We rent automation to biology and chemistry labs, usually for a few months at a time, and customers keep asking for one machine that carries microplates between instruments in different rooms. I want us to build it: a mobile robot with a six-axis arm on a self-driving cabinet. We'd make about 100 a year. Build cost has to stay under €35,000 each, and I don't want tooling that needs thousands of parts to pay back.

The arm must handle 6 kg, gripper included, at least 800 mm from its shoulder, and take our grippers on an ISO 9409-1-50-4-M6 flange. The machine has to pass 650 mm gaps, turn round in a 1.2 m corridor, drive at about 1 m/s, climb 1:12 ramps and cross 15 mm door sills. Keep it under 200 kg for the van's tail lift. We need a flat top below 900 mm for trays, and people will lean on it, so allow 500 N. It works among staff, so design towards ISO 10218 and ISO 3691-4. It must not tip or creep while the arm works.

It runs on 48 V and charges itself at our existing docks: two power contacts 121 mm apart and, between them, two columns of three signal contacts, 35 mm apart and at 13.5 mm pitch. The whole pattern is centred 62 mm above the floor. I'd like four hours away from the dock, and one person should be able to change the battery with the robot standing on its wheels. Expect knocks from trolleys, rough loading and daily wiping with disinfectant. Nothing should hang off the arm for a sleeve to catch. When a unit comes back damaged, our depot should be able to replace a dented panel or a dead joint motor without scrapping what's around it.

# The design

Two requirements pull against each other. A base for 650 mm gaps is narrow, yet an arm with 6 kg at full stretch wants to tip it. The same base must be supple enough for ramps and rigid when the arm works. I settle the base first, then the arm.

**Supple when driving, rigid when parked**

To turn in 1.2 m I put two driven wheels at mid-length and a castor near each corner. A steered axle can't turn on the spot. Four driven omnidirectional wheels could, but they cost two more drives. The farthest point from the axle's centre is the end of the rear safety edge, 488 mm back and 167 mm out, so the turning circle is 1.03 m.

Six wheels fixed to one frame don't work on a ramp. The trailing castors touch down 242 mm ahead of the axle and 275 mm behind it. At the crest of a 1:12 ramp the drive wheels stand 22.9 × 242/517 = 10.7 mm off the castors' line, and at the foot they would hang by as much. So each drive wheel sits on a rocker that lets it drop 15 mm and rise about 20 mm. A drop of 12 mm would leave only 1.3 mm for tyre wear, and a wheel that hangs at the ramp's foot neither drives nor brakes. The rocker's tail and its lock blade therefore run 30 mm above the floor plate, and the plate is open under each drive motor. The walls above their arches carry the chassis there: even the robot's whole weight on the front castors gives 1,620 × 242 over 18,600 mm³, or 21 MPa. The spring presses with 220 N, 240 mm from the pivot; the axle is at 125 mm. That gives 422 N at the tyre, and with the drive's own weight about 480 N. With friction of 0.6 the two tyres pull 576 N. The ramp asks 165 × 9.81/12 = 135 N, and braking at 1.5 m/s² a further 248 N.

Sprung wheels are wrong under a working arm. Outriggers would firm it up, but they add motors and catch on things. Instead a spring-applied caliper grips a steel blade on each rocker whenever the robot parks: 450 N at 280 mm is 126 Nm, or 1,000 N more at the tyre before the rocker slips. The robot then stands on six firm points. With the castors swung to their innermost, 188 mm from the centre line, the 145 kg of base and cabinet hold 270 Nm. The stretched arm and its load take about 80 Nm of that, which leaves 190 Nm sideways.

The Ø160 wheels turn at 150 rpm through 20:1 gearboxes, which is 1.25 m/s. The battery lies low behind the axle and balances the arm.

**Where the arm stands**

The arm stands on the centre line near the front, 212 mm behind the nose. There it reaches about 700 mm past the nose; from the cabinet's middle it would be only 460 mm. It also leaves some 550 mm of deck free behind the foot for trays. The deck is 6 mm aluminium, 795 mm up, on two steel beams with 210 mm between them. If 500 N spreads over a strip 240 mm wide, the plate sees 500 × 210/4 over 1,440 mm³, or 18 MPa. The foot doesn't rely on this plate: its four M8 screws go through into a 12 mm steel plate welded between the beams. 130 Nm along the bolts' diagonal is 1 kN on a bolt.

**Six kilograms at full stretch**

The links are 427, 383 and 99 mm, so the arm reaches 909 mm from the shoulder. The load alone puts 6 × 9.81 × 0.909 = 53 Nm on the shoulder joint, J2, and I estimate 75 Nm for the arm itself. J2 must hold about 130 Nm. A 2 Nm frameless motor through a 100:1 strain wave gear at 75% gives 150 Nm; the gear bears 140 Nm on average, so the gear sets the rating. A crossed roller bearing takes the tilting load in one row.

J3 needs only 50 to 60 Nm and J1 lifts nothing, but both use the same joint. That gives three large joints per robot and one housing pattern. Only the brake differs: J1's holds 0.7 Nm at the motor, the other two hold 2 Nm. Using this joint in the wrist as well would fail: each extra kilogram there costs J2 8 to 9 Nm, and only 10 Nm is spare. So J4 to J6 share a smaller joint rated 0.3 × 100 × 0.7 = 21 Nm. J4 has the most to do there: with the load's centre 100 mm ahead of the flange, 6 kg at 213 mm is 13 Nm, plus about 3 Nm of wrist.

Except at the tool end, each joint's spigot sits in a neighbouring link's socket, held by radial countersunk screws under a silicone band. On the large size J2's 200 Nm peak is 463 N on each of eight M4 screws where it twists the coupling, and up to twice that where it bends it, before key pin and spigot help. The forearm tube is bonded and pinned on a long spigot of the elbow, so no small screws carry J3's torque there.

To keep the arm smooth, its one harness runs through the joints. A thin tube passes through each hollow rotor, with an 8 mm way in the large joints and 6 mm in the small. A slip ring would allow endless turning, but plate handling doesn't need it; software limits protect the cable.

**A hundred a year, and dented often**

The cost aim and this volume rule out die casting. Housings and elbow are sand cast in A356 and machined only where other parts fit, which asks for walls of 4 to 4.5 mm, a cored inside and stock on the seats. The round joint pieces are turned: 6061 for supports and shields, 7075 for output flanges, 42CrMo4 for shafts. Motors, gears, brakes, encoders, gearmotors and safety devices are bought.

The covers are 1.5 mm steel, laser cut and folded. A moulded shell would look softer, but its tool wouldn't pay back, and one dent would cost a whole side. I split the base's skin into eleven pieces with straight bends. The nose and tail corners hang on a pin and two screws. The side covers slide on to studs, and the tail cover hangs on studs behind two screws.

Each joint's motor is a cartridge with its brake and wave generator. It goes in from the cap end after both gear splines are in place, and comes out the same way without disturbing them. The joint's zero must then be taken again. J1's cartridge has a red brake, because in J2 it would hold at most 93 of the 130 Nm and let the stretched arm fall. After each change of a motor the controller also drives the folded arm's joints against their shut brakes, and releases J2 and J3 only if theirs hold 1.5 Nm, and J1 only if its own slips at that, since a 2 Nm brake there could slew the base.

**Seeing people, and stopping**

The front scanner looks out of a slot round the nose, and a second one looks through the tail. Two sonars and the safety edge back that one up. A two-channel safety controller switches the scanners' fields by speed and direction. The arm leaves the deck only with both rocker locks shut, and the base drives only with the arm folded.

**Order of building**

The chassis is welded and coated, then gets castors, rockers and electrics. Next come dock contacts, scanner, nose, slot and brow, then the cabinet, deck and remaining covers. The arm is stacked from J1 outward, each lead plugged on top of its neighbour's board, and the caps close last. A hatch in the cabinet floor reaches the wheel drives.

**Against the brief**

- Payload and reach: met by calculation at the 800 mm asked, with J2 at 130 × 800/909 = 114 of 140 Nm. At 909 mm it isn't shown: 130 Nm, or about 135 Nm with the load's centre 100 mm ahead of an outward-facing flange, rests on my estimate of the arm, whose pieces have to be summed.
- Flange: met, four M6 on 50 mm, a 31.5 mm recess and a 6 mm dowel hole.
- 650 mm gap: met by size, 561 mm over the door handle. Forward, the scanner's field for such gaps is to be tested; backward, missed, because the rear field is 750 mm wide. The route planning therefore turns the robot on the spot before any gap under 750 mm or sill over 5 mm and takes it nose first; if it is blocked there, it has to wait, as it can't back out. Whether that will do is still to be asked of you; if not, the rear field must be made narrower.
- Turning in 1.2 m: met by size, 1.03 m. That leaves the scanners' fields only 85 mm a side, which is to be tested.
- Speed: met, 1.25 m/s forward; backward it is held to 0.3 m/s.
- 1:12 ramp: climbing is met by calculation, driven straight. Of the 15 mm of wheel drop the ramp's foot takes 10.7 mm and tyre wear may take 3 mm, which leaves 1.3 mm. There the worn tyres still pull 2 × 365 × 0.6 = 438 N, and ramp and braking ask 383 N, but 417 N at 180 kg. That is too close on estimates, so braking there isn't shown yet; if the tyres slip when tested, it must be gentler or the springs stiffer. The depot changes the tyres once they are down to Ø154. Worn tyres are to be tested.
- 15 mm sill: forward, to be tested. The front castors need about 440 N of push. On the sill the drive wheels drop 15 × 275/517 = 8 mm, or 11 mm with worn tyres, and then grip with 495 N or 465 N. At the full 15 mm it would be only 425 N. At a square edge the drive wheels themselves need friction of 0.72, not 0.6, so a run-up has to be worked out. Backward, missed: I allow only 5 mm. More takes larger rear castors, unless you settle for nose first.
- Under 200 kg: not shown yet. I estimate 165 kg; a piece-by-piece sum may come nearer 180 kg, and has to be made before release.
- Deck: met, 795 mm and 500 N, at 18 MPa where the plate yields at about 240.
- Tipping: met by calculation, emergency stops to be tested. Of the 190 Nm left sideways, a stop on J2's brake takes about 90 and 500 N on the deck's edge 500 × 0.085 = 43.
- Creep: J1 is limited to 70 Nm. I estimate that this asks 89 Nm of the braked tyres, which resist 2 × 480 × 0.6 × 0.242 = 139 Nm. Worn to Ø154 they press with 455 N each and resist 132 Nm. If the supply fails, a brake like J2's could pass over 200 Nm and slew the base, which would then have to find its place again. So J1 has a weaker one: 0.7 Nm at the motor gives 0.7 × 100 = 70 Nm, or 70/0.75 = 93 Nm with the gear's friction, which asks 89/0.75 = 119 Nm of the tyres. In work that is met by calculation. After a power failure it isn't: 119 of 132 Nm is too close on estimates. Whether they hold, and how far the arm then swings on, has to be measured, and J1's brake made weaker if they slip.
- Safety standards: to be assessed and tested.
- Dock and 48 V: met, with the pads at 121, 35 and 13.5 mm, centred 62 mm up.
- Four hours: to be tested. 1,440 Wh less a tenth allows 324 W on average.
- Battery change: met. Two screws free the tail cover, whose sensor leads are then unplugged, and two more the 16 kg pack, which slides out by its handle.
- Nothing to snag: met for the arm itself; the arm's cables run inside as far as the tool's socket. The gripper's lead runs outside from there; it isn't in the model yet, and must be covered.
- Knocks, rough loading and disinfectant: to be tested. Alcohol can craze the acrylic lenses and nameplates; if you wipe with it, they need another plastic.
- Depot repair: met for motors, the door and the base's covers; missed for the cabinet's three skins, which are welded to its frame. They must be screwed on instead, and whether the frame is then still stiff enough under the arm has to be worked out. The model below doesn't have this change, and it can't be released without it. The door's upper pin goes in from above, under the deck, so arm and deck come off before the door does. The skirt screws are reached from below, so the robot goes on blocks. The brow is screwed from inside the slot, where 45 mm of height leaves room only for a stubby ratchet.
- €35,000: not costed; the parts must be priced before release. Two shared joint sizes, sand castings and folded covers serve it.

design.py (build123d, millimetres) builds the pieces and their assembly, and ends with product, the parts list, where each made piece names the folder of its shop programs. Its other words: bodies: what moves as one, the first standing still; joins: how the copies of a body hold; joints: a tree, each at 0 in the pose drawn; stops: copies that meet at the end of a range; couples: gears, screws, belts and cables; rolls: how it runs on the floor; springs: their two ends; cables: drawn only; order: each copy with the way it comes from, and how far; show: about six seconds of the product at work; along: threaded on before the wire is fixed; slings: cloth or cord fast to two bodies; yearly: how many are made in a year; spec: the ratings, loads, sizes and flows of such a product; drives: what moves each axis; tools: tool points with their payload. Part 1 of 5:

FILE: design.py
"""Mobile laboratory robot: a base on two driven wheels, a control cabinet and a six-axis arm."""

import math
from functools import cache
from types import SimpleNamespace

from build123d import *


# ---------------------------------------------------------------- Sizes: fasteners and fits

PITCH = {2: 0.4, 2.5: 0.45, 3: 0.5, 4: 0.7, 5: 0.8, 6: 1, 8: 1.25}
CORE = {2: 1.6, 2.5: 2.05, 3: 2.5, 4: 3.3, 5: 4.2, 6: 5, 8: 6.8}  # tap drills
CLEAR = {2: 2.4, 2.5: 2.9, 3: 3.4, 4: 4.5, 5: 5.5, 6: 6.6, 8: 9}
HEAD = {2: 3.8, 2.5: 4.5, 3: 5.5, 4: 7, 5: 8.5, 6: 10, 8: 13}  # ISO 4762
KEY = {2: 1.5, 2.5: 2, 3: 2.5, 4: 3, 5: 4, 6: 5, 8: 6}
BUTTON = {2.5: 4.7, 3: 5.7, 4: 7.6, 5: 9.5, 6: 10.5}  # ISO 7380
FLAT_HEAD = 2.24  # ISO 10642: head over thread
CLINCH = {4: (5.4, 7.9, 2), 6: (8.7, 11, 4)}  # self-clinching nuts: hole, body, height
CLINCH_HOLE, STUD_HOLE = CLINCH[4][0], 4
LOCK_NUT = (4, 7, 5)  # ISO 10511: thread, across flats, high
SLIP = 0.05  # play of a pilot, off the shaft
GEAR_SLIP = 0.02  # of the pilots that centre a strain wave gear: fine bored H6, and finish turned to IT6
BOND = 0.06  # play of a bonded seat
PRESS = 0.04  # interference of a pressed bush
HUB_PRESS = 0.05  # of a steel hub, bored H6, on a ground shaft
DOWEL_PRESS = 0.02  # a dowel's hole is reamed so much under size
SEAT = 0.012  # k5 under a bearing's inner ring
LEAD = 0.5  # lead-in chamfer

# ---------------------------------------------------------------- Sizes: arm

ARM_X = -219
SHOULDER_HEIGHT = 122
UPPER_ARM, FOREARM, ELBOW_OFFSET = 427, 383, 131
POSE = (-6.7, 63.6, -105.4, -22.4, 93.4, -160)  # J1 to J6
GAP = 0.5  # between a housing and the link that it turns
RATIO, JOINT_SPEED = 100, (150, 150, 180, 230, 230, 230)

# A joint's z runs from its output face to its cap, and its branch points along x.
# Pairs are (from, to) along z; screw rings are (thread, length, count, circle).
LARGE = SimpleNamespace(
    name="Large", d=112, length=114, branch=57, reach=69, band=12, lip_d=108, socket_d=100, wall=4.5, tube_wall=3,
    cap=9, cap_top_d=98, cap_bore=92, cap_wall=3, inlay_d=93, cap_screws=(3, 8, 6, 101), cap_lip=10,
    coupling=(4, 10, 8), screw_edge=6, screw_sunk=0.2, key=(4, 10), tube_pin_angle=180, rim_bore=84, dish=4, output_screws=(6, 16, 8, 54),
    bearing_d=100, bearing=(5, 19), ring_d=72, ring_bore=24, seal=(82, 4), bearing_screws=(4, 20, 8, 92),
    cup_d=62, boss_d=46, boss=6, boss_screws=(6, 16, 10, 36), chamber_d=85.5,  # strain wave gear size 25
    spline_d=85, spline=(36, 46), spline_screws=(4, 16, 16, 75), web=7, web_bore=66, hub_shift=3, input_seal=(28, 4),
    support_d=88, support=(57, 89.5), shield=4, motor_screws=(3, 16, 3, 82), tie_screws=(3, 50, 4, 81.5), tie_angle=45,
    lead=[(32.5, 87.5), (40, 95), (40, 105.5)], lead_d=4, support_notch=None,  # the motor's lead (r, z) leaves through the end shield
    stator_d=76, stator=(60.5, 84.5), winding_d=67, winding=3, rotor_d=44, rotor_bore=28,
    ball=(20, 32, 7, 23.8), balls=(50, 85.5), nose_d=19, shaft_bore=15,  # bearings 6804
    tube=(14, 10), tube_ball=(12, 18, 4, 14.4), hub_flats=30, ring_screws=(2, 5, 3, 23),  # bearing 6701
    brake_d=72, brake=11, brake_pilot=60, disc_d=52, post=7, circlip=(18, 1.2),  # DIN 471 19
    # N m. The motor's 2 and 2.7 give 150 and 202 through 100:1 at 75%; the gear bears 140 on average and 204 repeatedly
    rated=140, peak=200,
)
SMALL = SimpleNamespace(
    name="Small", d=90, length=93, branch=45, reach=53.5, band=8, lip_d=87, socket_d=77, wall=4, tube_wall=2.5,
    cap=6, cap_top_d=82, cap_bore=76, cap_wall=2.5, inlay_d=76, cap_screws=(2, 6, 6, 83), cap_lip=8,
    coupling=(3, 10, 12), screw_edge=4.2, screw_sunk=0, key=(3, 10), tube_pin_angle=90, rim_bore=64, dish=2.5, output_screws=(3, 12, 8, 45),
    bearing_d=80, bearing=(4, 15), ring_d=56, ring_bore=16, seal=(65, 3), bearing_screws=(3, 16, 6, 73),
    cup_d=43, boss_d=32, boss=4, boss_screws=(4, 12, 8, 24), chamber_d=65,  # strain wave gear size 17
    spline_d=60, spline=(30, 37), spline_screws=(3, 12, 12, 54), web=5.5, web_bore=46, hub_shift=2, input_seal=(23, 3),
    support_d=64, support=(46, 64), shield=4.5, motor_screws=(3, 16, 3, 56), tie_screws=(3, 35, 3, 56), tie_angle=90,
    lead=[(23, 59.5), (36, 59.5), (36, 79.5)], lead_d=3, support_notch=6.5,  # it leaves through the support's rim
    stator_d=50, stator=(50, 58), winding_d=46, winding=3, rotor_d=29, rotor_bore=21,
    ball=(17, 26, 5, 19.9), balls=(41, 62), nose_d=16, shaft_bore=13,  # bearings 6803
    tube=(12, 8), tube_ball=(10, 15, 4, 12.2), hub_flats=25, ring_screws=(2, 5, 3, 21),  # bearing 6700
    brake_d=64, brake=11, brake_pilot=44, disc_d=36, post=8, circlip=(15.2, 1),  # DIN 471 16
    rated=21, peak=28,  # N m: 0.3 at the motor, 100:1, 70% efficient
)
BRAKE_HUB, HEAD_EAR, WAVE_SPRING = 11, 1.5, 1.5  # the hub's length, the read head's ears and the spring as fitted
REGISTER, MOTOR_GRIP = 1.5, 9  # depth of the brake's and the read head's pilots; end shield and brake flange under a screw
for j in (LARGE, SMALL):
    j.neck_d = j.d - 1
    j.spigot = j.band + GAP
    j.web_top = j.spline[1] + j.web
    j.shield_top = j.support[1] + j.shield
    j.shield_rim = j.shield_top + REGISTER
    j.screw_seat = j.support[1] + MOTOR_GRIP
    j.brake_top = j.shield_top + j.brake
    j.wave_hub = tuple(z - j.hub_shift for z in j.spline)
    j.seal_z = j.balls[0] - WAVE_SPRING - j.input_seal[1]
    j.hub_top = j.shield_top + BRAKE_HUB
    j.shaft_end = j.hub_top - 5
    j.tube_ball_z = j.shaft_end + 0.2
    j.tube_end = j.hub_top + 4
    j.tube_root = j.tube[0] - 0.5
    j.board = j.brake_top + HEAD_EAR + j.post
    j.coupling_angles = [(k + 0.5) * 360 / j.coupling[2] for k in range(j.coupling[2])]

BAND_STRETCH = 0.021  # a band is moulded so much under its lip
CREASE = 2.5  # blend between barrel and branch
CAST_STOCK = 2.5
RING_FACE, PILOT = 2, 8  # the output bearing's inner ring, and the flange's pilot in it
CAP_RIM, CAP_SPIGOT, INLAY = 2, 3.5, 0.5
CORD, CORD_GROOVE = 1.5, (1.2, 2)  # cap O-ring; its rebate, deep and wide
CORD_LEAD = (0.7, 30)  # the lead-in at the rebate's mouth: length, and degrees to the axis
CAP_CROWN = 1.8  # the wall under the inlay
BOARD_D, BOARD_BORE, BOARD_T, BOARD_POSTS = 70, 15, 1.6, (3, 6, 3, 56)
PLUG_NOTCH, LEAD_NOTCH = (26, 15), (-6.5, 22.5)  # the board's notches: x and width; x and y of both corners
MOTOR_ANGLE, POST_ANGLE, LEAD_ANGLE, LEAD_R = 30, 60, 120, 30  # motor screws, board posts and motor leads
ENCODER_D, RING_PLATE, RING_THREAD = 43, 1.6, (0.5, 3.5)  # the joint ring's thread: pitch and length
HARNESS, SHAFT_TIP = 4, 3.5
LEAD_WAY, LEAD_REACH = 7, 16  # the notch for the motor's lead: wide, and how far in from the rim
# All sockets lie on top of the board, under the cap, and are entered from the side
SOCKET, SOCKET_TAILS, POLES, PLUG_Z = (12, 13, 5.5), 3.5, (4.4, 1.6), 3.5  # size; pins behind the middle, their y and hole; the lead's height
BRANCH_SOCKET_X, TUBE_SOCKET_X, MOTOR_SOCKET = 16.5, -18.5, (3.5, 26)
BRAKE_SOCKET, ENCODER_SOCKET = (-3.5, -27), (-16, -19.5)  # their mouths
BRIDGE_Y, BRIDGE_ROW, GAP_PAD = 15.5, (34.6, 1.2), (37.6, 6, 7)  # the row of transistors, long and high; the soft pad that leads their heat into the cap
TUBE_LAP, TUBE_PIN = 24, (4, 6)
CLOCK_PIN, SPLINE_PIN, FLANGE_PIN = 3, 14, 8  # dowels through the web and the output flange: diameter and lengths
BRAKE_PIN, BRAKE_PIN_ANGLE, HEAD_PIN = 14, 240, 6  # those that clock the brake and the read head
KEY_PLAY, PIN_PLAY = 0.05, 0.1

FOOT_D, FOOT_RIM, FOOT_BLEND, FOOT_BORE = 158, 19, 14, 95
FOOT_BOLTS, FOOT_RECESS_D, FOOT_SEAT = (8, 30, 4, 130), 15, 14
FOOT_DOWEL, FOOT_DOWEL_R = 6, 66
FOOT_TOP = SHOULDER_HEIGHT - LARGE.branch
ELBOW_END = 81  # from J3 to the forearm's socket
ELBOW_CROWN = 5  # the outside of the bend is fuller than an ellipse
ELBOW_WALL, ELBOW_BORE = 4.5, 77

TOOL = SimpleNamespace(**{**vars(SMALL), "socket_d": 82, "rim_bore": 69, "key": (3, 8)})  # the tool end's long, turned socket
TOOL_FACE, TOOL_SLEEVE, TOOL_COLLAR = 44, 36.5, (85, 1.5)
TOOL_BOSS_D = 71
TOOL_BOLTS, TOOL_RECESS, TOOL_DOWEL = (6, 8, 4, 50), (31.5, 6.2), 6  # ISO 9409-1-50-4-M6
TOOL_ROWS, TOOL_SCREW = (12.5, 30), (2.5, 8)
TOOL_ANGLES = [45 + 90 * k + side * 13 for k in range(4) for side in (-1, 1)]
TOOL_HUB, TOOL_BACK, TOOL_PORT = 16, 27, 20.7
TOOL_BOARD_D, TOOL_BOARD_POSTS, TOOL_PLUG_Y = 72, (2.5, 6, 4, 64), -5.7

# ---------------------------------------------------------------- Sizes: base (front at -x, axle at x = 0)

HALF_WIDTH, HALF_NOSE, FACET = 273, 170, 61
SHEET, BEND_R, LIP, SEAM = 1.5, 1.5, 24, 0.7
SKIRT_Z, SLOT, COVER_TOP = 27, (160, 213), 278
NOSE = [(-390, SKIRT_Z), (-431, 96), (-431, 135), (-415, SLOT[0])]  # (x, z) on the centre line
BROW = [(-388, SLOT[1]), (-367, 254), (-309, COVER_TOP - 0.2)]
TAIL = [(379, SKIRT_Z), (433, 92), (433, 256), (336, COVER_TOP)]
SLOT_END, SLOT_APEX, SLOT_PLATE, SLOT_SHEET = -64, (-295, 44), 4, 2
SLOT_TAB = (3, 10, 4.5)  # the side cover's tab at the slot's end: behind the end, deep, and its reliefs
COVER_SCREW = 15  # from a cover's face to its screws
SIDE_SCREWS, SIDE_STUDS = (-210, -110, 110, 203), (-190, 10, 210)
COVER_PIN, PIN_HOLE, COVER_DROP = (4, 10), 4.6, 5  # with its skirt screws out, a corner drops off its pin
COVER_STUD, STUD_SLOT, COVER_SLIDE = ((4, 4), (5.5, 2), (8.5, 2.4)), 6, 8  # thread, shoulder and head; tail and side covers hang on these
TAIL_SCREW, TONGUE = (128, 225), 40  # y and z of the tail cover's screws, and the walls' tongues that take them
BROW_MIDDLE = (60, 140)  # y of the brow cover's screws
END_SCREWS, DOCK_SCREWS = 101, 135  # y of the screws in the nose and tail
CORNER_SCREWS, SKIRT_SCREWS = (0.35, 0.72), (0.25, 0.58)  # along a corner cover, above and below
SIDE_LIGHT = (105, 162, 174)  # from x; z from, to
HOOK = [(21, 12), (28, 35), (112, 35), (110, 28), (33, 28), (28, 12)]  # along and up the brow's corner
LENS = 2
CAMERA_Z, CAMERA_D = 232, 22
REAR_STOP_Z = 225
SONAR_Z, SONAR_LENGTH = 165, 30
EDGE, EDGE_Z, EDGE_SCREWS, EDGE_LEAD = (334, 35, 55), 112, 135, -115  # the tail's safety edge: long, high, proud

DOCK_HALF, DOCK_Z, DOCK_BACK = 101, (33.5, 104), -380
BLOCK, BLOCK_Z = (169, 51, 14), 60.5  # wide, high, thick
LARGE_PAD, LARGE_PAD_Y = (42, 27), 60.5
SMALL_PAD, SMALL_PAD_Y, SMALL_PAD_PITCH = (30, 10), 17.5, 13.5
PAD_Z, PAD_T, PAD_PROUD, PAD_R = 62, 12, 1, 3.5
BLOCK_SCREWS, LINER = ((60, 44), (60, 80)), 2.5  # (y, z), and the liner's sheet
SPACER = (8, 5.3)  # copper, between a power pad and its lug
LUG = {5: (11, 1, 7.5, 6, 9), 3: (7, 0.5, 4.5, 3, 6)}  # eye, thickness; the barrel's place, diameter and height
SCANNER_X, SCANNER_BODY, SCANNER_Z = -346, (80, 82), (118, 167)
SCANNER_HOLES = [(x, y) for x in (-340, -316) for y in (-25, 25)]
SCANNER_FOOT, BRACKET_SHEET = (-328, 58), 2
HOOD_PLATE, HOOD_COLLAR, HOOD_WINDOW, HOOD_CAP = 3.5, (55, 19), (60, 29), (68, 36)  # thick; diameter and height of each tier
HOOD_SHIFT, HOOD_FLUTES, HOOD_LAMP = 4, (24, 2.5), (3, 52, 0.8)  # ahead of the body's middle; count and diameter; the status lamp
REAR_SCANNER_X = 390  # a second scanner looks out through the tail cover
SCAN_SLOT, SCAN_Z = (290, 26), SCANNER_Z[1] + (HOOD_COLLAR[1] + HOOD_WINDOW[1]) / 2  # it leaves that scanner 75 degrees to either side
REAR_BRACKET, REAR_BRACKET_STUDS = (180, 23, 2), (75, 14)  # wide, flange, room round the scanner; y, and out along a flange

FLOOR_Z = (SKIRT_Z + SHEET, SKIRT_Z + SHEET + 5)
TOP_Z = (COVER_TOP, COVER_TOP + 6)
WALL_Y, WALL_T, WALL_LIP = 104, 4, 40
WALL_X, WALL_STEP_X, WALL_LIP_X = (-300, 366), -200, (-190, 290)
WALL_SCREWS = [(x, side * 126) for x in (-170, -20, 120, 270) for side in (-1, 1)]
BULKHEAD_TOP, MOTOR_ARCH = 250, (44, 152)
MOTOR_WELL = (14, 71), (44, 118)  # the floor's opening under each drive motor: its middle; long and wide
CASTORS = [(x, side * 208) for x in (-262, 255) for side in (-1, 1)]  # as far out as they can swivel
CASTOR_D, CASTOR_TRAIL, CASTOR_HEIGHT, CASTOR_HOLES, CASTOR_WELL, WELL_MOUTH = 75, 20, 104, 27, 120, 72
BRIDGE = (128, 38, 6)  # span, reach outside the castor, sheet
SLOT_POSTS = [(-301, side * 222) for side in (-1, 1)]
SLOT_PILLARS = [(x, side * y) for x, y in ((-171, 224), (-300, 52)) for side in (-1, 1)]
BROW_POSTS = [(x, side * y) for x, y in ((-285, 140), (-150, 225)) for side in (-1, 1)]

WHEEL_D, WHEEL_Y, HUB_D, WHEEL_WELL = 160, (222, 262), 130, (80, 120)
AXLE_Z = WHEEL_D / 2
WHEEL_SCREWS, OUTPUT_D = (6, 16, 6, 36), 50
ROCKER_Y, PIVOT, PIVOT_D, BUSH_D = (190, 215), (-125, 58), 12, 16
ROCKER_NOSE, ROCKER_TAIL, ROCKER_END, ROCKER_BOSS, ROCKER_BUMP = 15, (64, 80), (135, 3), 42, 9.6  # the end: x and radius
GEARBOX, GEARBOX_PILOT, GEARBOX_HOLES, MOTOR = (80, 65), 60, 32, (60, 108)  # square and length
CLEVIS, CLEVIS_GAP, CLEVIS_FLOOR, CLEVIS_SCREWS = (44, 50, 40), 26, 6, (14, 19)
SPRING_X, SPRING, SPRING_FREE, SPRING_COILS = 115, (25, 3, 170), 267, 34  # outside, wire, fitted
POST_D, POST_SLOT, POST_SLOT_X = 10, (21, 13, 5.5), SPRING_X + 3.3  # the rocker's slot: long, wide, corner
BUMP_STOP = (18, 40)  # diameter and length
BLADE_R, BLADE, BLADE_ARC = 280, (28, 5), (3, 6.5, 23)  # the lock's blade: about the pivot; wide, thick; degrees to its foot, neck and tip
BLADE_ROOT, BLADE_SCREWS, BLADE_SPACER = (43, 65, 86), ((52, 74), (96, 72)), (12, 6.4, 5)  # x, z from, to; (x, z); outside, bore, long
CALIPER_ANGLE, CALIPER_FOOT, CALIPER_HOLES = 14, (70, 62, 4), (28, 24)  # the rocker's lock
CALIPER_MAGNET, CALIPER_JAW, CALIPER_GAP = 50, (50, 36, 12), 0.3  # diameter; long, wide, each cheek; open, a side
ROCKER_TIP = (ROCKER_END[0] - ROCKER_END[1] - PIVOT[0], ROCKER_TAIL[0] + ROCKER_END[1] - PIVOT[1])  # the middle of its lower round, from the pivot
ROCKER_DROOP = math.degrees(math.atan2(ROCKER_TIP[1], ROCKER_TIP[0]) + math.asin((PIVOT[1] - FLOOR_Z[1] - ROCKER_END[1]) / math.hypot(*ROCKER_TIP)))
ROCKER_RANGE = (-round(ROCKER_DROOP, 2), ROCKER_BUMP)
BATTERY_X, BATTERY, BATTERY_PLUG = 203, (260, 200, 200), 110
BATTERY_TONGUE, BATTERY_FOOT, BATTERY_SCREW_Y = (20, 80, 4), (24, 206, 4), 80  # long, wide, thick
BATTERY_GRIP = (42, 130, 50, 14)  # its handle: reach, width, height, bar
BULKHEAD_X = BATTERY_X - BATTERY[0] / 2 - WALL_T  # it is the battery's stop

# ---------------------------------------------------------------- Sizes: cabinet

CABINET_X, CABINET_HALF, CLIP = 20, 390, (62, 103)
CABINET_Z, DECK_Z = (289, 297), (789, 795)  # floor plate and deck
DECK_EDGE = 1.5
RIM_T, RIM_WIDTH, TUBE, TUBE_T, TUBE_R = 4, 36, 30, 3, 4.5
JAMB, DOOR_GAP, DOOR_DEPTH = 253, 2.5, 18
DOOR_Z = (CABINET_Z[1] + RIM_T + 1.6, DECK_Z[0] - RIM_T - 1)
DOOR_PIN, DOOR_PIN_D, DOOR_SWING = (13 + DOOR_GAP - JAMB, 9 - HALF_WIDTH), 6, 105
POST_X, POST_Y, BEAM_Y = JAMB + TUBE / 2, HALF_WIDTH - SHEET - TUBE / 2, 120
RIM_SCREWS = [(sx * x, sy * y) for x, y in ((372, 75), (264, 257)) for sx in (-1, 1) for sy in (-1, 1)]
BEAM_SCREWS = [(x, side * BEAM_Y) for x in (-129, 182) for side in (-1, 1)]
CABINET_BOLTS = [(x, side * 160) for x in (-200, -60, 100, 230) for side in (-1, 1)]
BACKING, ARM_CABLE_HOLE = (180, 12), 24
BACKING_SCREWS = [(side * 65, -side * 65) for side in (-1, 1)]  # flush in the deck, about the arm's foot
DUCT_X, HATCH = -110, (-123, 186, 178)  # the cables' way up; the hatch over the base's controls: x, length, width
NUT_WINDOW = 16  # for the anvil under a deck beam's clinch nuts
CHECK_X, CHECK_Y, CHECK_STRAP = -37, (-263, -245), (12, 1.5, 155)  # the door's check strap: its studs; width, thickness, hang
LOCK_X, LOCK_Z, LOCK_SIZE, LOCK_PIVOT = 207, 536, (32, 146, 7), 48
LOCK_HOOD, LOCK_HANDLE, LOCK_BLEND = (14, 9), (132, 22, 8), 4  # height and blend of the body's head; long, wide, thick
LOCK_SCREWS = (20, -55)
STOP_Z, STOP_COLLAR, STOP_HEAD, STOP_HOLE = 743, 46, 32, 22.5
ANTENNA_Z, ANTENNA, ANTENNA_STUD = 703, (82, 15, 4), (16, 14)  # diameter, height and edge; thread and length
NAMEPLATE, FRONT_PLATE_AT, DOOR_PLATE_AT = (210, 52, 1), (11, 348), (-111, 738)
FAN, FAN_HOLES, FAN_Z, VENT_Z = (120, 25), 105, 660, 370
CONTROLS_Z, SWITCH_Y, INLET_Y, SWITCH_BODY = 560, 120, 60, (50, 45)  # main switch and charging socket in the rear skin
BUTTON_Y = {"power": 5, "reset": -35, "free the wheels": -85, "free the arm": -125}
PANEL, PANEL_Z, PANEL_SCREWS = (556, 380, 2), 520, 160  # electrical plate
SHELF, SHELF_AT, SHELF_SHEET = (330, 200, 170), (140, -20), 2

# Bought controls: length, width and height of the case, with a fixing ear at each end
EAR, EAR_T = 12, 3
UNITS = {
    "Wheel drive": (76, 84, 34), "Contactor": (46, 46, 58), "Fuse block": (110, 50, 40), "Base controller": (150, 66, 44),
    "Arm controller": (260, 180, 120), "Computer": (200, 150, 60), "Router": (110, 80, 30),
    "Safety controller": (180, 90, 60), "Converter": (150, 76, 40), "Terminal block": (120, 44, 40), "Precharge unit": (60, 40, 30),
    "Charge fuse block": (70, 44, 40), "Release relay": (60, 36, 44),
}
BASE_UNITS = [("Wheel drive", -84, -52, 0), ("Wheel drive", -84, 52, 0), ("Base controller", -175, 0, 90)]  # name, x, y, turn
PANEL_UNITS = [
    ("Contactor", -30, -130, 0), ("Contactor", -120, -130, 0), ("Contactor", -210, -130, 0), ("Converter", 150, -130, 0), ("Precharge unit", -75, -50, 0),
    ("Terminal block", 150, -45, 0), ("Safety controller", -130, 40, 0), ("Fuse block", 150, 60, 0), ("Router", -100, 135, 0),
    ("Charge fuse block", 40, 110, 0), ("Release relay", -185, -50, 0),
]
STRAP_X = 300  # antistatic strap
PANEL_NUTS = {16: (22, 3), 18: (22, 3), 19: (23, 3), 22: (27, 4)}  # across flats, high

# ---------------------------------------------------------------- Features

UP = (Align.CENTER, Align.CENTER, Align.MIN)
DOWN = (Align.CENTER, Align.CENTER, Align.MAX)
FLIP = Rot(180, 0, 0)


def ring(count, circle, z=0, start=0):
    """Places on a bolt circle."""
    return [Rot(0, 0, start + 360 * k / count) * Pos(circle / 2, 0, z) for k in range(count)]


def radial(angles, r, z):
    """Places on a cylinder, with their z pointing outward."""
    return [Rot(0, 0, a) * Pos(r, 0, z) * Rot(0, 90, 0) for a in angles]


def mirrored(points):
    """The whole outline of a half that lies at +y."""
    return [*points, *((p[0], -p[1], *p[2:]) for p in reversed(points))]


def outline(points, plane=Plane.XY):
    """A sketch through corners (x, y) or (x, y, radius)."""
    with BuildSketch(plane) as sketch:
        area = sum(a[0] * b[1] - b[0] * a[1] for a, b in zip(points, [*points[1:], points[0]]))
        Polygon(*[p[:2] for p in points][:: 1 if area > 0 else -1], align=None)
        for x, y, *r in points:
            if r and r[0]:
                fillet(sketch.vertices().sort_by_distance((x, y, 0))[0], r[0])
    return sketch.sketch


def half_section(points):
    """The sketch of a turned piece, through corners (diameter, z) or (diameter, z, chamfer)."""
    corners, plain = [], [Vector(p[0] / 2, p[1]) for p in points]
    for k, (p, here) in enumerate(zip(points, plain)):
        sides = (plain[k - 1], plain[(k + 1) % len(plain)])
        corners += [here + (side - here).normalized() * p[2] for side in sides] if len(p) > 2 else [here]
    return outline([(c.X, c.Y) for c in corners], Plane.XZ)


@cache
def turned(*points):
    with BuildPart() as part:
        revolve(half_section(points), Axis.Z)
    return part.part


def drill_point(d):
    return d / 2 / math.tan(math.radians(59))


def drilled(d, depth):
    """A blind hole that ends in the drill's point."""
    return turned((0, 0), (d, 0), (d, -depth), (0, -depth - drill_point(d)))


def tapped(m, screw_in):
    """A blind thread for a screw that goes in so far."""
    thread, core = screw_in + 1.5 * PITCH[m], screw_in + 3.5 * PITCH[m]
    return turned((0, 0), (m, 0), (m, -thread), (CORE[m], -thread), (CORE[m], -core), (0, -core - drill_point(CORE[m])))


def through(d, depth):
    return turned((0, 0), (d, 0), (d, -depth), (0, -depth))


def countersunk(m, depth, above=0.5):
    """The seat of a flat head, whose top lies at z = 0."""
    head = FLAT_HEAD * m
    return turned((0, above), (head + 2 * above, above), (CLEAR[m], (CLEAR[m] - head) / 2), (CLEAR[m], -depth), (0, -depth))


def counterbored(m, bore, above, depth):
    """The seat of a cap screw, whose head bears at z = 0."""
    return turned((0, above), (bore, above), (bore, 0), (CLEAR[m], 0), (CLEAR[m], -depth), (0, -depth))


def cut(tool, places):
    """A pattern of holes in the piece that is being built."""
    add([place * tool for place in places], mode=Mode.SUBTRACT)


def spots(points, z):
    return [Pos(x, y, z) for x, y in points]


def folded(rows, t, r, plane=Plane.XY):
    """Sheet with parallel bends. rows: (x, y, from, to), the corners of one face and how far each
    bend runs along the plane's z. The metal lies to the left of the way through the rows."""
    corners = [Vector(x, y) for x, y, *_ in rows]
    ways = [(b - a).normalized() for a, b in zip(corners, corners[1:])]
    turns = [0, *(math.atan2(a.cross(b).Z, a.dot(b)) for a, b in zip(ways, ways[1:])), 0]
    radii = [r + t if turn > 0 else r for turn in turns]
    backs = [radius * math.tan(abs(turn) / 2) for radius, turn in zip(radii, turns)]
    with BuildPart() as part:
        for k, way in enumerate(ways):
            left = Vector(-way.Y, way.X)
            start, end = corners[k] + way * backs[k], corners[k + 1] - way * backs[k + 1]
            face, run = Plane(start, way, left), (end - start).length
            (a0, a1), (b0, b1) = rows[k][2:], rows[k + 1][2:]
            extrude(outline([(0, -a0), (run, -b0), (run, -b1), (0, -a1)], face), amount=t, dir=left)
            if turn := turns[k + 1]:
                side = math.copysign(1, turn)
                edge = outline([(0, -b0), (t, -b0), (t, -b1), (0, -b1)], Plane(end, left, way * -1))
                revolve(edge, Axis(end + left * side * radii[k + 1], (0, 0, side)), abs(math.degrees(turn)))
    with BuildPart() as placed:
        add(plane.location * part.part)
    return placed.part


def flange(plane, a, b, height, t, r):
    """A square fold on the edge a to b of a web that lies on the plane, left of that edge. It rises along the plane's z."""
    start, end = plane.from_local_coords(a), plane.from_local_coords(b)
    way = (end - start).normalized()
    with BuildPart() as part:
        with BuildSketch(Plane(start, way.cross(plane.z_dir), way * -1)):
            with BuildLine():
                RadiusArc((0, 0), (r + t, r + t), -(r + t))
                Polyline((r + t, r + t), (r + t, height), (r, height), (r, r + t))
                RadiusArc((r, r + t), (0, t), r)
                Line((0, t), (0, 0))
            make_face()
        extrude(amount=(end - start).length, dir=way)
    return part.part


# ---------------------------------------------------------------- Standard parts


def screw(kind, m, length):
    tip = [(m, -length, 0.12 * m), (0, -length)]
    if kind == "Screw":
        top, key, body = m, KEY[m], [(0, m), (HEAD[m], m, 0.1 * m), (HEAD[m], 0), (m, 0)]
    elif kind == "Flat screw":
        top, key, body = 0, 0.65 * m, [(0, 0), (FLAT_HEAD * m, 0), (m, m * (1 - FLAT_HEAD) / 2)]
    else:
        top, key = 0.55 * m, 0.65 * m
        body = [(0, top), (0.9 * m, top), (0.8 * BUTTON[m], 0.36 * m), (BUTTON[m], 0.08 * m), (BUTTON[m], 0), (m, 0)]
    with BuildPart() as part:
        revolve(half_section(body + tip), Axis.Z)
        with BuildSketch(Plane.XY.offset(top)):
            RegularPolygon(key / 2, 6, major_radius=False)
        extrude(amount=-0.44 * m, mode=Mode.SUBTRACT)
    return part.part


def sleeve(outside, bore, z0, z1):
    with BuildPart() as part:
        revolve(half_section([(bore, z0), (outside, z0), (outside, z1), (bore, z1)]), Axis.Z)
    return part.part


def nut(m, flats, height):
    with BuildPart() as part:
        with BuildSketch():
            RegularPolygon(flats / 2, 6, major_radius=False)
            Circle(m / 2, mode=Mode.SUBTRACT)
        extrude(amount=height)
    return part.part


def standoff(m, flats, height, stud):
    with BuildPart() as part:
        with BuildSketch():
            RegularPolygon(flats / 2, 6, major_radius=False)
        extrude(amount=height)
        Cylinder(m / 2, stud, align=DOWN)
        cut(through(m, min(height - 2, 14)), [Pos(0, 0, height)])
    return part.part


def dowel(d, length):
    with BuildPart() as part:
        revolve(half_section([(0, 0), (d, 0, 0.1 * d), (d, length, 0.1 * d), (0, length)]), Axis.Z)
    return part.part


def clinch_nut(m):
    hole, body, high = CLINCH[m]
    with BuildPart() as part:
        revolve(half_section([(m, -0.9), (hole, -0.9), (hole, 0), (body, 0), (body, high), (m, high)]), Axis.Z)
    return part.part


def make_lock_nut():
    m, flats, high = LOCK_NUT
    with BuildPart() as part:
        add(nut(m, flats, high - 1.8))
        revolve(half_section([(m, high - 1.8), (0.94 * flats, high - 1.8), (0.8 * flats, high), (m, high)]), Axis.Z)
    return part.part


def make_cable_grommet():
    with BuildPart() as part:
        revolve(half_section([(HARNESS, -BACKING[1]), (ARM_CABLE_HOLE + 0.4, -BACKING[1], 1), (ARM_CABLE_HOLE + 0.4, 0), (32, 0), (32, 3, 1), (HARNESS, 3)]), Axis.Z)
    return part.part


def make_cover_stud():
    (m, length), (shoulder_d, shoulder), (head_d, head) = COVER_STUD
    with BuildPart() as part:
        revolve(half_section([(0, -length), (m, -length, LEAD), (m, 0), (shoulder_d, 0), (shoulder_d, shoulder), (head_d, shoulder, 0.3), (head_d, shoulder + head, LEAD), (0, shoulder + head)]), Axis.Z)
        with Locations((0, 0, shoulder + head)):
            Box(head_d, 1.2, head / 2, align=DOWN, mode=Mode.SUBTRACT)
    return part.part


def ball_race(d, width):
    return [(d, width / 2 - 1), (d + min(2, width / 3), width / 2), (d, width / 2 + 1)]


def ball_inner(size):
    bore, _, width, shoulder = size
    with BuildPart() as part:
        revolve(half_section([(bore, 0, 0.3), (shoulder, 0), *ball_race(shoulder, width), (shoulder, width), (bore, width, 0.3)]), Axis.Z)
    return part.part


def ball_outer(size):
    _, outside, width, shoulder = size
    with BuildPart() as part:
        revolve(half_section([(shoulder + 0.1, 0), (outside, 0, 0.3), (outside, width, 0.3), (shoulder + 0.1, width), *ball_race(shoulder + 0.1, width)[::-1]]), Axis.Z)
    return part.part


def o_ring(j):
    with BuildPart() as part:
        Torus((j.cap_bore - 0.1 + CORD) / 2, CORD / 2)
    return part.part


# ---------------------------------------------------------------- Arm: couplings
# A coupling's frame lies in the output face of the joint that enters it; the socket is at -z.


def coupling_screws(j):
    return radial(j.coupling_angles, j.lip_d / 2 - j.screw_sunk, -GAP - j.screw_edge)


def key_place(j, r):
    return radial([0], r, -GAP - j.band / 2)[0]


def notch_depth(j):
    return (j.band + j.key[0]) / 2 + 0.5


def key_notch(j, at):
    """The notch in a socket's lip, under the band, that the spigot's key pin slides into."""
    with Locations(at * Pos((j.socket_d + j.lip_d) / 4, 0, 0)):
        Box(j.lip_d - j.socket_d, j.key[0] + KEY_PLAY, GAP + notch_depth(j), align=DOWN, mode=Mode.SUBTRACT)


def socket(j, at):
    """Bores a coupling's socket, and countersinks its screws under the band."""
    bore = turned((0, 0), (j.socket_d + 2 * (LEAD + GAP), 0), (j.socket_d, -GAP - LEAD), (j.socket_d, -j.spigot), (0, -j.spigot))
    cut(bore, [at])
    cut(countersunk(j.coupling[0], (j.lip_d - j.socket_d) / 2 + 0.5, 1.2), [at * place for place in coupling_screws(j)])
    key_notch(j, at)


def spigot_holes(j, places=None, m=None):
    depth = (j.lip_d - j.rim_bore) / 2 + 2
    cut(through(m or j.coupling[0], depth), places or coupling_screws(j))
    cut(through(j.key[0] - DOWEL_PRESS, depth), [key_place(j, j.lip_d / 2)])


def branch_frame(j):
    return Plane((j.reach + GAP, 0, j.branch), (0, 0, 1), (1, 0, 0)).location


def band(j):
    bore = round(j.lip_d * (1 - BAND_STRETCH), 1)
    with BuildPart() as part:
        revolve(half_section([(bore, 0), (j.d + 0.4, 0, 0.6), (j.d + 0.4, j.band, 0.6), (bore, j.band)]), Axis.Z)
    return part.part


# ---------------------------------------------------------------- Arm: housings


@cache
def housing_body(j_name, stock=0):
    """The outside of a T-shaped housing, with so much stock on its three ends."""
    j = SIZES[j_name]
    with BuildPart() as part:
        with Locations((0, 0, -10)):
            Cylinder(j.d / 2, j.length + 20, align=UP)
        with Locations(branch_frame(j) * Pos(0, 0, 10)):
            Cylinder(j.neck_d / 2, j.reach + GAP + 10, align=DOWN, rotation=(0, 0, 180))
        fillet(part.edges().filter_by(GeomType.BSPLINE), CREASE)
        with Locations((j.reach + stock, 0, -stock)):
            Box(2 * j.d, 2 * j.d, j.length + 2 * stock, align=(Align.MAX, Align.CENTER, Align.MIN), mode=Mode.INTERSECT)
    return part.part


@cache
def housing_room(j_name):
    """What the sand core leaves: gear chamber, motor room and branch."""
    j = SIZES[j_name]
    top, room_d, floor, less = j.length, j.d - 2 * j.wall, j.web_top + 2, 2 * CAST_STOCK
    with BuildPart() as part:
        with Locations(branch_frame(j) * Pos(0, 0, CAST_STOCK)):
            Cylinder((j.socket_d - less) / 2, j.reach + GAP + CAST_STOCK, align=DOWN)
        sill = j.web_top - 0.5  # the harness passes over it
        add(turned((0, -5), (j.d - 3, -5), (j.d - 3, sill), (j.support_d + 2, sill), (j.support_d - 4, floor + 1), (0, floor + 1)), mode=Mode.SUBTRACT)
        corners = [
            (0, -CAST_STOCK), (j.bearing_d - less, -CAST_STOCK), (j.bearing_d - less, j.bearing[1] - 3, 3), (j.spline_d - less, j.bearing[1] - 2),
            (j.spline_d - less, j.spline[1] - 3, 3), (j.web_bore - less, j.spline[1] - 2), (j.web_bore - less, floor),
            (j.support_d + 2, floor + 0.5), (room_d, floor + 5, 3), (room_d, top - j.cap_lip - 8), (j.cap_bore - less, top - j.cap_lip),
            (j.cap_bore - less, top + CAST_STOCK), (0, top + CAST_STOCK)]
        revolve(outline([(d / 2, *rest) for d, *rest in corners], Plane.XZ), Axis.Z)
    return part.part


def spline_holes(j, z):
    _, _, count, circle = j.spline_screws
    return ring(count, circle, z, 180 / count)


def spline_pin(j, z):
    """Between two of the circular spline's screws; it clocks the spline and the motor."""
    return ring(1, j.spline_screws[3], z)


def tie_holes(j, z):
    """For the long screws that hold the motor on the web, from the cap end."""
    return ring(*j.tie_screws[2:], z, j.tie_angle)


def housing(j):
    top, (deep, wide), (lead, slope) = j.length, CORD_GROOVE, CORD_LEAD
    rebate_d = j.cap_bore + 2 * deep
    mouth_d = rebate_d + 2 * lead * math.tan(math.radians(slope))
    with BuildPart() as part:
        add(housing_body(j.name))
        add(housing_room(j.name), mode=Mode.SUBTRACT)
        # Seats of the output bearing and the circular spline, and the pilot of the motor
        revolve(half_section([
            (0, 0), (j.bearing_d + 2 * LEAD, 0), (j.bearing_d, LEAD), (j.bearing_d, j.bearing[1]), (j.chamber_d, j.bearing[1]),
            (j.chamber_d, j.spline[0] + 2), (j.spline_d, j.spline[0] + 2), (j.spline_d, j.spline[1]), (j.web_bore, j.spline[1]),
            (j.web_bore, j.web_top), (j.support_d + 1, j.web_top), (j.support_d + 1, top - 25), (j.cap_bore, top - 25),
            (j.cap_bore, top - wide), (rebate_d, top - wide), (rebate_d, top - lead), (mouth_d, top), (0, top)]), Axis.Z, mode=Mode.SUBTRACT)
        cut(sleeve(j.d + 10, j.lip_d, -j.spigot, 0), [branch_frame(j)])
        socket(j, branch_frame(j))
        m, length, count, circle = j.bearing_screws
        cut(tapped(m, j.bearing[0] + length - j.bearing[1]), [p * FLIP for p in ring(count, circle, j.bearing[1], 180 / count)])
        cut(through(j.spline_screws[0], j.web), spline_holes(j, j.web_top))
        cut(through(j.tie_screws[0], j.web), tie_holes(j, j.web_top))
        cut(through(CLOCK_PIN - DOWEL_PRESS, j.web), spline_pin(j, j.web_top))
        m, length, count, circle = j.cap_screws
        cut(tapped(m, length - CAP_RIM), ring(count, circle, top, 180 / count))
    return part.part


SIZES = {j.name: j for j in (LARGE, SMALL)}


def cap(j):
    m, _, count, circle = j.cap_screws
    inside, ceiling = j.cap_bore - 2 * j.cap_wall, j.cap - INLAY - CAP_CROWN
    with BuildPart() as part:
        revolve(half_section([
            (0, ceiling), (inside, ceiling), (inside, -CAP_SPIGOT), (j.cap_bore - SLIP, -CAP_SPIGOT, LEAD), (j.cap_bore - SLIP, 0),
            (j.d, 0, 0.4), (j.d, CAP_RIM), (j.cap_top_d, j.cap), (j.inlay_d + 0.4, j.cap), (j.inlay_d + 0.4, j.cap - INLAY), (0, j.cap - INLAY)]), Axis.Z)
        cut(counterbored(m, HEAD[m] + 0.5, j.cap, CAP_RIM), ring(count, circle, CAP_RIM, 180 / count))
    return part.part


def inlay(j):
    with BuildPart() as part:
        Cylinder(j.inlay_d / 2, INLAY, align=UP)
    return part.part


# ---------------------------------------------------------------- Arm: inside a joint


def output_flange(j, rim=None, screws=None, m=None):
    rim, tube_bore = rim or j.spigot, j.tube[1]
    with BuildPart() as part:
        revolve(half_section([
            (j.rim_bore, -rim, LEAD), (j.socket_d - SLIP, -rim, LEAD), (j.socket_d - SLIP, -GAP, 0.3), (j.ring_d, -GAP), (j.ring_d, RING_FACE, 0.3),
            (j.ring_bore - SLIP, RING_FACE), (j.ring_bore - SLIP, RING_FACE + PILOT, LEAD), (j.tube_root, RING_FACE + PILOT, 0.3),
            (j.tube_root, 1), (tube_bore, 1), (tube_bore, -j.dish, 2), (j.rim_bore, -j.dish)]), Axis.Z)
        axial, _, count, circle = j.output_screws
        cut(through(CLEAR[axial], RING_FACE + j.dish), ring(count, circle, RING_FACE, 180 / count))
        cut(through(CLOCK_PIN - DOWEL_PRESS, RING_FACE + j.dish), ring(1, circle, RING_FACE, 180))
        spigot_holes(j, screws, m)
    return part.part


def cable_tube(j):
    """Pressed into the output flange. Its far end runs in a ball bearing, and is threaded for the joint's encoder ring."""
    (outside, bore), root, journal, step = j.tube, j.tube_root + PRESS, j.tube_ball[0] - 0.01, RING_FACE + PILOT + 1
    with BuildPart() as part:
        revolve(half_section([
            (bore, 1), (root, 1, 0.3), (root, step), (outside, step), (outside, j.tube_ball_z), (journal, j.tube_ball_z),
            (journal, j.tube_end, 0.3), (bore, j.tube_end)]), Axis.Z)
    return part.part


def race(j, d):
    """The V of the crossed rollers between the output bearing's rings."""
    z = (j.bearing[0] + j.seal[1] + j.bearing[1]) / 2
    return [(d, z - 3), (d - 6, z), (d, z + 3)]


def bearing_outer(j):
    (z0, z1), (seal_d, seal_width), (m, _, count, circle) = j.bearing, j.seal, j.bearing_screws
    bore, outside = j.ring_d + 0.1, j.bearing_d - 0.02
    with BuildPart() as part:
        revolve(half_section([(outside, z1, LEAD), (outside, z0, 0.3), (seal_d, z0), (seal_d, z0 + seal_width), (bore, z0 + seal_width), *race(j, bore), (bore, z1)]), Axis.Z)
        cut(through(CLEAR[m], z1 - z0), ring(count, circle, z1, 180 / count))
    return part.part


def ring_threads(j):
    """The inner ring's tapped holes: (thread, place, depth)."""
    m, length, count, circle = j.output_screws
    front = [(m, p * FLIP, length - j.dish - RING_FACE + 2) for p in ring(count, circle, RING_FACE, 180 / count)]
    m, length, count, circle = j.boss_screws
    return front + [(m, p, length - j.boss + 2) for p in ring(count, circle, j.bearing[1])]


def bearing_inner(j):
    z1 = j.bearing[1]
    with BuildPart() as part:
        revolve(half_section([(j.ring_bore, RING_FACE, LEAD), (j.ring_d, RING_FACE, LEAD), *race(j, j.ring_d), (j.ring_d, z1), (j.ring_bore, z1, LEAD)]), Axis.Z)
        for m, place, depth in ring_threads(j):
            cut(through(m, depth), [place])
        cut(through(CLOCK_PIN + PIN_PLAY, FLANGE_PIN / 2 + 1), [p * FLIP for p in ring(1, j.output_screws[3], RING_FACE, 180)])
    return part.part


def lip_seal(shaft, outside, width):
    bore = shaft - 0.3
    with BuildPart() as part:
        revolve(half_section([(bore + 2, 0), (outside + 0.1, 0), (outside + 0.1, width), (bore + 2, width), (bore, width / 2 + 0.3), (bore, width / 2 - 0.3)]), Axis.Z)
    return part.part


def flexspline(j):
    z0, z1, bore, (m, _, count, circle) = j.bearing[1], j.spline[1] - 0.5, j.tube[0] + 2, j.boss_screws
    with BuildPart() as part:
        revolve(half_section([
            (bore, z0 - 2), (j.ring_bore - SLIP, z0 - 2, 0.3), (j.ring_bore - SLIP, z0), (j.boss_d, z0), (j.boss_d, z0 + 1), (j.cup_d, z0 + 1, 1),
            (j.cup_d, z1), (j.cup_d - 2, z1), (j.cup_d - 2, z0 + 2, 0.5), (j.boss_d, z0 + 2), (j.boss_d, z0 + j.boss), (bore, z0 + j.boss)]), Axis.Z)
        cut(through(CLEAR[m], j.boss), ring(count, circle, z0 + j.boss))
    return part.part


def circular_spline(j):
    z0, z1 = j.spline
    with BuildPart() as part:
        revolve(half_section([(j.cup_d + 0.3, z0, LEAD), (j.spline_d - GEAR_SLIP, z0), (j.spline_d - GEAR_SLIP, z1, LEAD), (j.cup_d + 0.3, z1)]), Axis.Z)
        cut(through(CLEAR[j.spline_screws[0]], z1 - z0), spline_holes(j, z1))
        cut(through(CLOCK_PIN + PIN_PLAY, z1 - z0), spline_pin(j, z1))
    return part.part


def wave_generator(j):
    (z0, z1), (hub_0, hub_1), outside, hub, recess = j.spline, j.wave_hub, j.cup_d - 2.3, j.nose_d + 7, j.input_seal[0] + 6
    with BuildPart() as part:
        revolve(half_section([
            (j.nose_d, hub_0), (hub, hub_0), (hub, z0 + 2), (outside - 10, z0 + 2), (outside - 10, z0), (outside, z0, LEAD),
            (outside, z1 - 1), (recess, z1 - 1), (recess, hub_1), (j.nose_d, hub_1, 0.3)]), Axis.Z)
    return part.part


def brake_pin(j, z):
    """Pressed into the stator support; it clocks the end shield and the brake."""
    return ring(1, j.motor_screws[3], z, BRAKE_PIN_ANGLE)


def head_pin(z):
    return ring(1, BOARD_POSTS[3], z)


def lead_notch(j, inward_by, z):
    """The way of the motor's sleeved lead through a rim."""
    with BuildSketch(Plane.XY.offset(z)) as notch:
        with Locations(*ring(1, j.support_d, 0, LEAD_ANGLE)):
            SlotOverall(2 * inward_by, LEAD_WAY)
    return notch.sketch


def pin_slot(places, depth):
    """It fits a dowel across, and is free along the radius, where a pilot locates the part."""
    with BuildSketch(*places) as slot:
        SlotOverall(CLOCK_PIN + 1, CLOCK_PIN + GEAR_SLIP)
    extrude(slot.sketch, amount=depth, mode=Mode.SUBTRACT)

def stator_support(j):
    """Its nose holds the seal that keeps the gear's grease from motor and brake, and the front bearing's wave spring."""
    (floor, top), (seal_d, seal_width) = j.support, j.input_seal
    face, seat, pilot, boss, lip = j.spline[1] + 0.8, j.ball[1], j.web_bore - GEAR_SLIP, seal_d + 4, j.ball[0] + 2
    with BuildPart() as part:
        revolve(half_section([
            (lip, j.seal_z - 1), (boss, j.seal_z - 1, 0.3), (boss, face), (pilot, face, LEAD), (pilot, j.web_top), (j.support_d, j.web_top, LEAD), (j.support_d, top, LEAD),
            (j.stator_d + BOND, top, LEAD), (j.stator_d + BOND, j.stator[0]), (j.winding_d + 1, j.stator[0]), (j.winding_d + 1, floor),
            (seat, floor, LEAD), (seat, j.seal_z + seal_width), (seal_d, j.seal_z + seal_width, 0.3), (seal_d, j.seal_z), (lip, j.seal_z)]), Axis.Z)
        cut(through(CLEAR[j.tie_screws[0]], top - j.web_top), tie_holes(j, top))
        cut(drilled(CLOCK_PIN + PIN_PLAY, (SPLINE_PIN - j.web) / 2 + 1), [p * FLIP for p in spline_pin(j, j.web_top)])
        m, length, count, circle = j.motor_screws
        cut(tapped(m, length - MOTOR_GRIP), ring(count, circle, top, MOTOR_ANGLE))
        cut(drilled(CLOCK_PIN - DOWEL_PRESS, BRAKE_PIN - MOTOR_GRIP + 1), brake_pin(j, top))
        if j.support_notch:
            extrude(lead_notch(j, LEAD_REACH, top), amount=-j.support_notch, mode=Mode.SUBTRACT)
    return part.part


def wave_spring(j):
    return sleeve(j.ball[1] - 0.3, j.ball[3] + 2.5, j.balls[0] - WAVE_SPRING, j.balls[0])  # the room that its waves take as fitted


def stator(j):
    (z0, z1), bore = j.stator, j.rotor_d + 1
    with BuildPart() as part:
        revolve(half_section([
            (bore, z0), (bore + 4, z0), (bore + 4, z0 - j.winding, 1), (j.winding_d, z0 - j.winding, 1), (j.winding_d, z0), (j.stator_d, z0, 0.3),
            (j.stator_d, z1), (j.winding_d, z1), (j.winding_d, z1 + j.winding, 1), (bore + 4, z1 + j.winding, 1), (bore + 4, z1), (bore, z1)]), Axis.Z)
    return part.part


def rotor(j):
    z0, z1 = j.stator
    with BuildPart() as part:
        revolve(half_section([(j.rotor_bore, z0, 0.3), (j.rotor_d, z0), (j.rotor_d, z1), (j.rotor_bore, z1)]), Axis.Z)
    return part.part


def rotor_shaft(j):
    bore, _, width, shoulder = j.ball
    (front, rear), (z0, z1), (hub_0, hub_1) = j.balls, j.stator, j.wave_hub
    nose, seat, collar, magnet = j.nose_d + HUB_PRESS, bore + SEAT, shoulder - 0.4, j.rotor_bore - BOND
    groove, tip = hub_0 - j.circlip[1] - 0.1, hub_0 - SHAFT_TIP
    with BuildPart() as part:
        revolve(half_section([
            (j.shaft_bore, tip), (nose, tip, LEAD), (nose, groove), (j.circlip[0], groove), (j.circlip[0], hub_0), (nose, hub_0), (nose, hub_1),
            (seat, hub_1, 0.2), (seat, front + width),
            (collar, front + width), (collar, z0 - 2), (j.rotor_bore + 3, z0 - 2), (j.rotor_bore + 3, z0), (magnet, z0), (magnet, z1, LEAD),
            (collar, z1), (collar, rear), (seat, rear), (seat, j.shield_top, 0.2), (nose, j.shield_top), (nose, j.shaft_end, 0.3), (j.shaft_bore, j.shaft_end)]), Axis.Z)
    return part.part


def circlip(j):
    bore, thick = j.circlip
    with BuildPart() as part:
        with BuildSketch(Plane.XY.offset(j.wave_hub[0] - 0.05)):
            with Locations((0.4, 0)):
                Circle(bore / 2 + 2)
            Circle(bore / 2, mode=Mode.SUBTRACT)
            Rectangle(bore, 2, align=(Align.MAX, Align.CENTER), mode=Mode.SUBTRACT)
        extrude(amount=-thick)
    return part.part


def tube_liner(j):
    return sleeve(j.tube[1] - 0.2, j.tube[1] - 2, -j.dish, j.tube_end + 0.3)


def end_shield(j):
    """Its raised rim centres the brake."""
    z0, top, (_, seat, width, _), (m, _, count, circle) = j.support[1], j.shield_top, j.ball, j.motor_screws
    rear, rim, pilot, pilot_d = j.balls[1], j.shield_rim, z0 - 1.5, j.stator_d + BOND - GEAR_SLIP
    with BuildPart() as part:
        revolve(half_section([
            (seat, rear, 0.3), (seat + 6, rear), (seat + 6, pilot), (pilot_d, pilot, LEAD), (pilot_d, z0), (j.support_d, z0, 0.3),
            (j.support_d, rim, 0.3), (j.brake_pilot, rim, 0.3), (j.brake_pilot, top), (seat - 4, top), (seat - 4, rear + width), (seat, rear + width)]), Axis.Z)
        cut(through(CLEAR[m], rim - z0), ring(count, circle, rim, MOTOR_ANGLE) + tie_holes(j, rim))
        cut(through(CLOCK_PIN + PIN_PLAY, rim - z0), brake_pin(j, rim))
        if not j.support_notch:
            extrude(lead_notch(j, LEAD_REACH, rim), amount=pilot - rim, mode=Mode.SUBTRACT)
    return part.part


def hub_corners(j):
    return j.hub_flats / math.cos(math.radians(30))


def brake_hub(j):
    """Pressed on the rotor shaft. The brake's disc floats on its hexagon, and the cable tube's sealed bearing runs in its end."""
    z0, top, seat, (m, length, count, circle) = j.shield_top, j.hub_top, j.tube_ball[1], j.ring_screws
    with BuildPart() as part:
        with BuildSketch(Plane.XY.offset(z0 + 0.8)):
            RegularPolygon(j.hub_flats / 2, 6, major_radius=False)
        extrude(amount=BRAKE_HUB - 0.8)
        with Locations((0, 0, z0)):
            Cylinder((j.nose_d + 5) / 2, 0.8, align=UP)
        cut(turned((0, z0), (j.nose_d + 0.4, z0), (j.nose_d, z0 + 0.2), (j.nose_d, j.tube_ball_z), (seat, j.tube_ball_z), (seat, top - 0.3), (seat + 0.6, top), (0, top)), [Pos()])
        cut(tapped(m, length - RING_PLATE), ring(count, circle, top, POST_ANGLE))
    return part.part


def brake(j):
    """Its magnet is a closed ring. A boss centres it in the end shield, and a recess in its back centres the read head."""
    z0, rim, seat, top, (m, _, count, circle) = j.shield_top, j.shield_rim, j.screw_seat, j.brake_top, j.motor_screws
    bore, boss = math.ceil(hub_corners(j) + 1), j.brake_pilot - GEAR_SLIP
    with BuildPart() as part:
        revolve(half_section([
            (bore, z0 + 0.1), (boss, z0 + 0.1, 0.3), (boss, rim), (j.brake_d, rim), (j.brake_d, top), (ENCODER_D, top, 0.3), (ENCODER_D, top - REGISTER),
            (bore, top - REGISTER), (bore, z0 + 3), (j.disc_d + 1, z0 + 3), (j.disc_d + 1, z0 + 0.8), (bore, z0 + 0.8)]), Axis.Z)
        if j.support_d > j.brake_d:  # a fixing flange, with ways for the motor's lead and for the harness
            add(sleeve(j.support_d, j.brake_d, rim, seat))
            extrude(lead_notch(j, (j.support_d - j.brake_d) / 2 - 0.2, rim), amount=seat - rim, mode=Mode.SUBTRACT)
            with Locations((j.brake_d / 2 + 1, 0, rim)):
                Box(20, PLUG_NOTCH[1], seat - rim, align=(Align.MIN, Align.CENTER, Align.MIN), mode=Mode.SUBTRACT)
        cut(counterbored(m, HEAD[m] + 0.5, j.brake, seat - rim), ring(count, circle, seat, MOTOR_ANGLE) + tie_holes(j, seat))
        pin_slot(brake_pin(j, rim), seat - rim + 0.5)
        cut(through(3, 7), ring(*BOARD_POSTS[2:], top, POST_ANGLE))
        cut(through(CLOCK_PIN - DOWEL_PRESS, HEAD_PIN - HEAD_EAR), head_pin(top))
    return part.part


def brake_disc(j):
    with BuildPart() as part:
        with BuildSketch(Plane.XY.offset(j.shield_top + 0.9)):
            Circle(j.disc_d / 2)
            RegularPolygon((j.hub_flats + 0.1) / 2, 6, major_radius=False, mode=Mode.SUBTRACT)
        extrude(amount=2)
    return part.part


def motor_ring(j):
    """Centred in the brake hub's bore, and screwed to its face."""
    z0, seat, (m, _, count, circle) = j.hub_top, j.tube_ball[1], j.ring_screws
    with BuildPart() as part:
        revolve(half_section([
            (seat - 1.6, z0 - 0.6), (seat - GEAR_SLIP, z0 - 0.6), (seat - GEAR_SLIP, z0), (ENCODER_D - 5, z0), (ENCODER_D - 5, j.tube_end),
            (29, j.tube_end), (29, z0 + RING_PLATE), (seat - 1.6, z0 + RING_PLATE)]), Axis.Z)
        cut(countersunk(m, RING_PLATE), ring(count, circle, z0 + RING_PLATE, POST_ANGLE))
    return part.part


def joint_ring(j):
    """A ring nut, centred on the tube's journal; it clamps the bearing's inner ring, and has two holes for a pin spanner."""
    bore, _, width, shoulder = j.tube_ball
    z0, web = j.tube_ball_z + width, j.hub_top + RING_PLATE + 0.5
    with BuildPart() as part:
        revolve(half_section([(bore, z0), (shoulder - 0.1, z0), (shoulder - 0.1, web), (27, web), (27, j.tube_end), (bore, j.tube_end)]), Axis.Z)
        cut(through(2, j.tube_end - web), ring(2, 19, j.tube_end))
    return part.part


def read_head(j):
    """Its skirt is centred in the brake. The board's posts hold three of its ears, and a dowel clocks the fourth."""
    z0, lid, skirt, (count, circle) = j.brake_top, j.tube_end + 0.6, ENCODER_D - GEAR_SLIP, BOARD_POSTS[2:]
    foot = z0 - REGISTER + 0.1
    with BuildPart() as part:
        with BuildSketch(Plane.XY.offset(z0)):
            with Locations(*ring(count, circle - 7, 0, POST_ANGLE), *ring(1, circle - 7)):
                SlotOverall(14, 7)
            Circle(skirt / 2 - 1, mode=Mode.SUBTRACT)
        extrude(amount=HEAD_EAR)
        revolve(half_section([(ENCODER_D - 3, foot), (skirt, foot, 0.3), (skirt, lid + 1.2), (BOARD_BORE, lid + 1.2), (BOARD_BORE, lid), (ENCODER_D - 3, lid)]), Axis.Z)
        cut(through(CLEAR[3], HEAD_EAR), ring(count, circle, z0 + HEAD_EAR, POST_ANGLE))
        pin_slot(head_pin(z0), HEAD_EAR)
    return part.part


BUS_TAILS = [x - SOCKET_TAILS for x in (BRANCH_SOCKET_X, TUBE_SOCKET_X)]
MOTOR_TAILS = [(MOTOR_SOCKET[0] + SOCKET_TAILS, MOTOR_SOCKET[1] + row * POLES[0]) for row in (1, 0, -1)]


def drive_board_outline():
    """Notched for the harness's plug, and for the leads of motor, brake and encoders."""
    with BuildSketch() as sketch:
        Circle(BOARD_D / 2)
        with Locations((PLUG_NOTCH[0], 0)):
            RectangleRounded(BOARD_D, PLUG_NOTCH[1], 2, align=(Align.MIN, Align.CENTER), mode=Mode.SUBTRACT)
        with Locations(*[(LEAD_NOTCH[0], side * (LEAD_NOTCH[1] + BOARD_D / 2)) for side in (-1, 1)]):
            RectangleRounded(BOARD_D, BOARD_D, 2, align=(Align.MAX, Align.CENTER), mode=Mode.SUBTRACT)
        Circle(BOARD_BORE / 2, mode=Mode.SUBTRACT)
    return sketch.sketch


def make_drive_board():
    with BuildPart() as part:
        extrude(drive_board_outline(), amount=BOARD_T)
        cut(through(3.2, BOARD_T), ring(*BOARD_POSTS[2:], BOARD_T, POST_ANGLE))
        cut(through(POLES[1], BOARD_T), spots([*MOTOR_TAILS, *((x, side * POLES[0]) for x in BUS_TAILS for side in (-1, 1))], BOARD_T))
    return part.part


def board_socket(ribs):
    """With its latched plug, whose lead leaves toward +x; the ribs key it."""
    long, wide, high = SOCKET
    with BuildPart() as part:
        Box(long, wide, high, align=UP)
        chamfer(part.edges().filter_by(Axis.Z).group_by(Axis.X)[-1], 1.5)
        with Locations((0, 0, high)), GridLocations(0, 4, 1, ribs):
            Box(long - 3, 2, 0.6, align=DOWN, mode=Mode.SUBTRACT)
    return part.part


def make_gap_pad():
    room = LARGE.length + LARGE.cap - INLAY - CAP_CROWN - LARGE.board - BOARD_T
    with BuildPart() as part:
        Box(*GAP_PAD[:2], room, align=UP)  # drawn as the cap squeezes it on to the transistors
        Box(BRIDGE_ROW[0], GAP_PAD[1], BRIDGE_ROW[1], align=UP, mode=Mode.SUBTRACT)
    return part.part
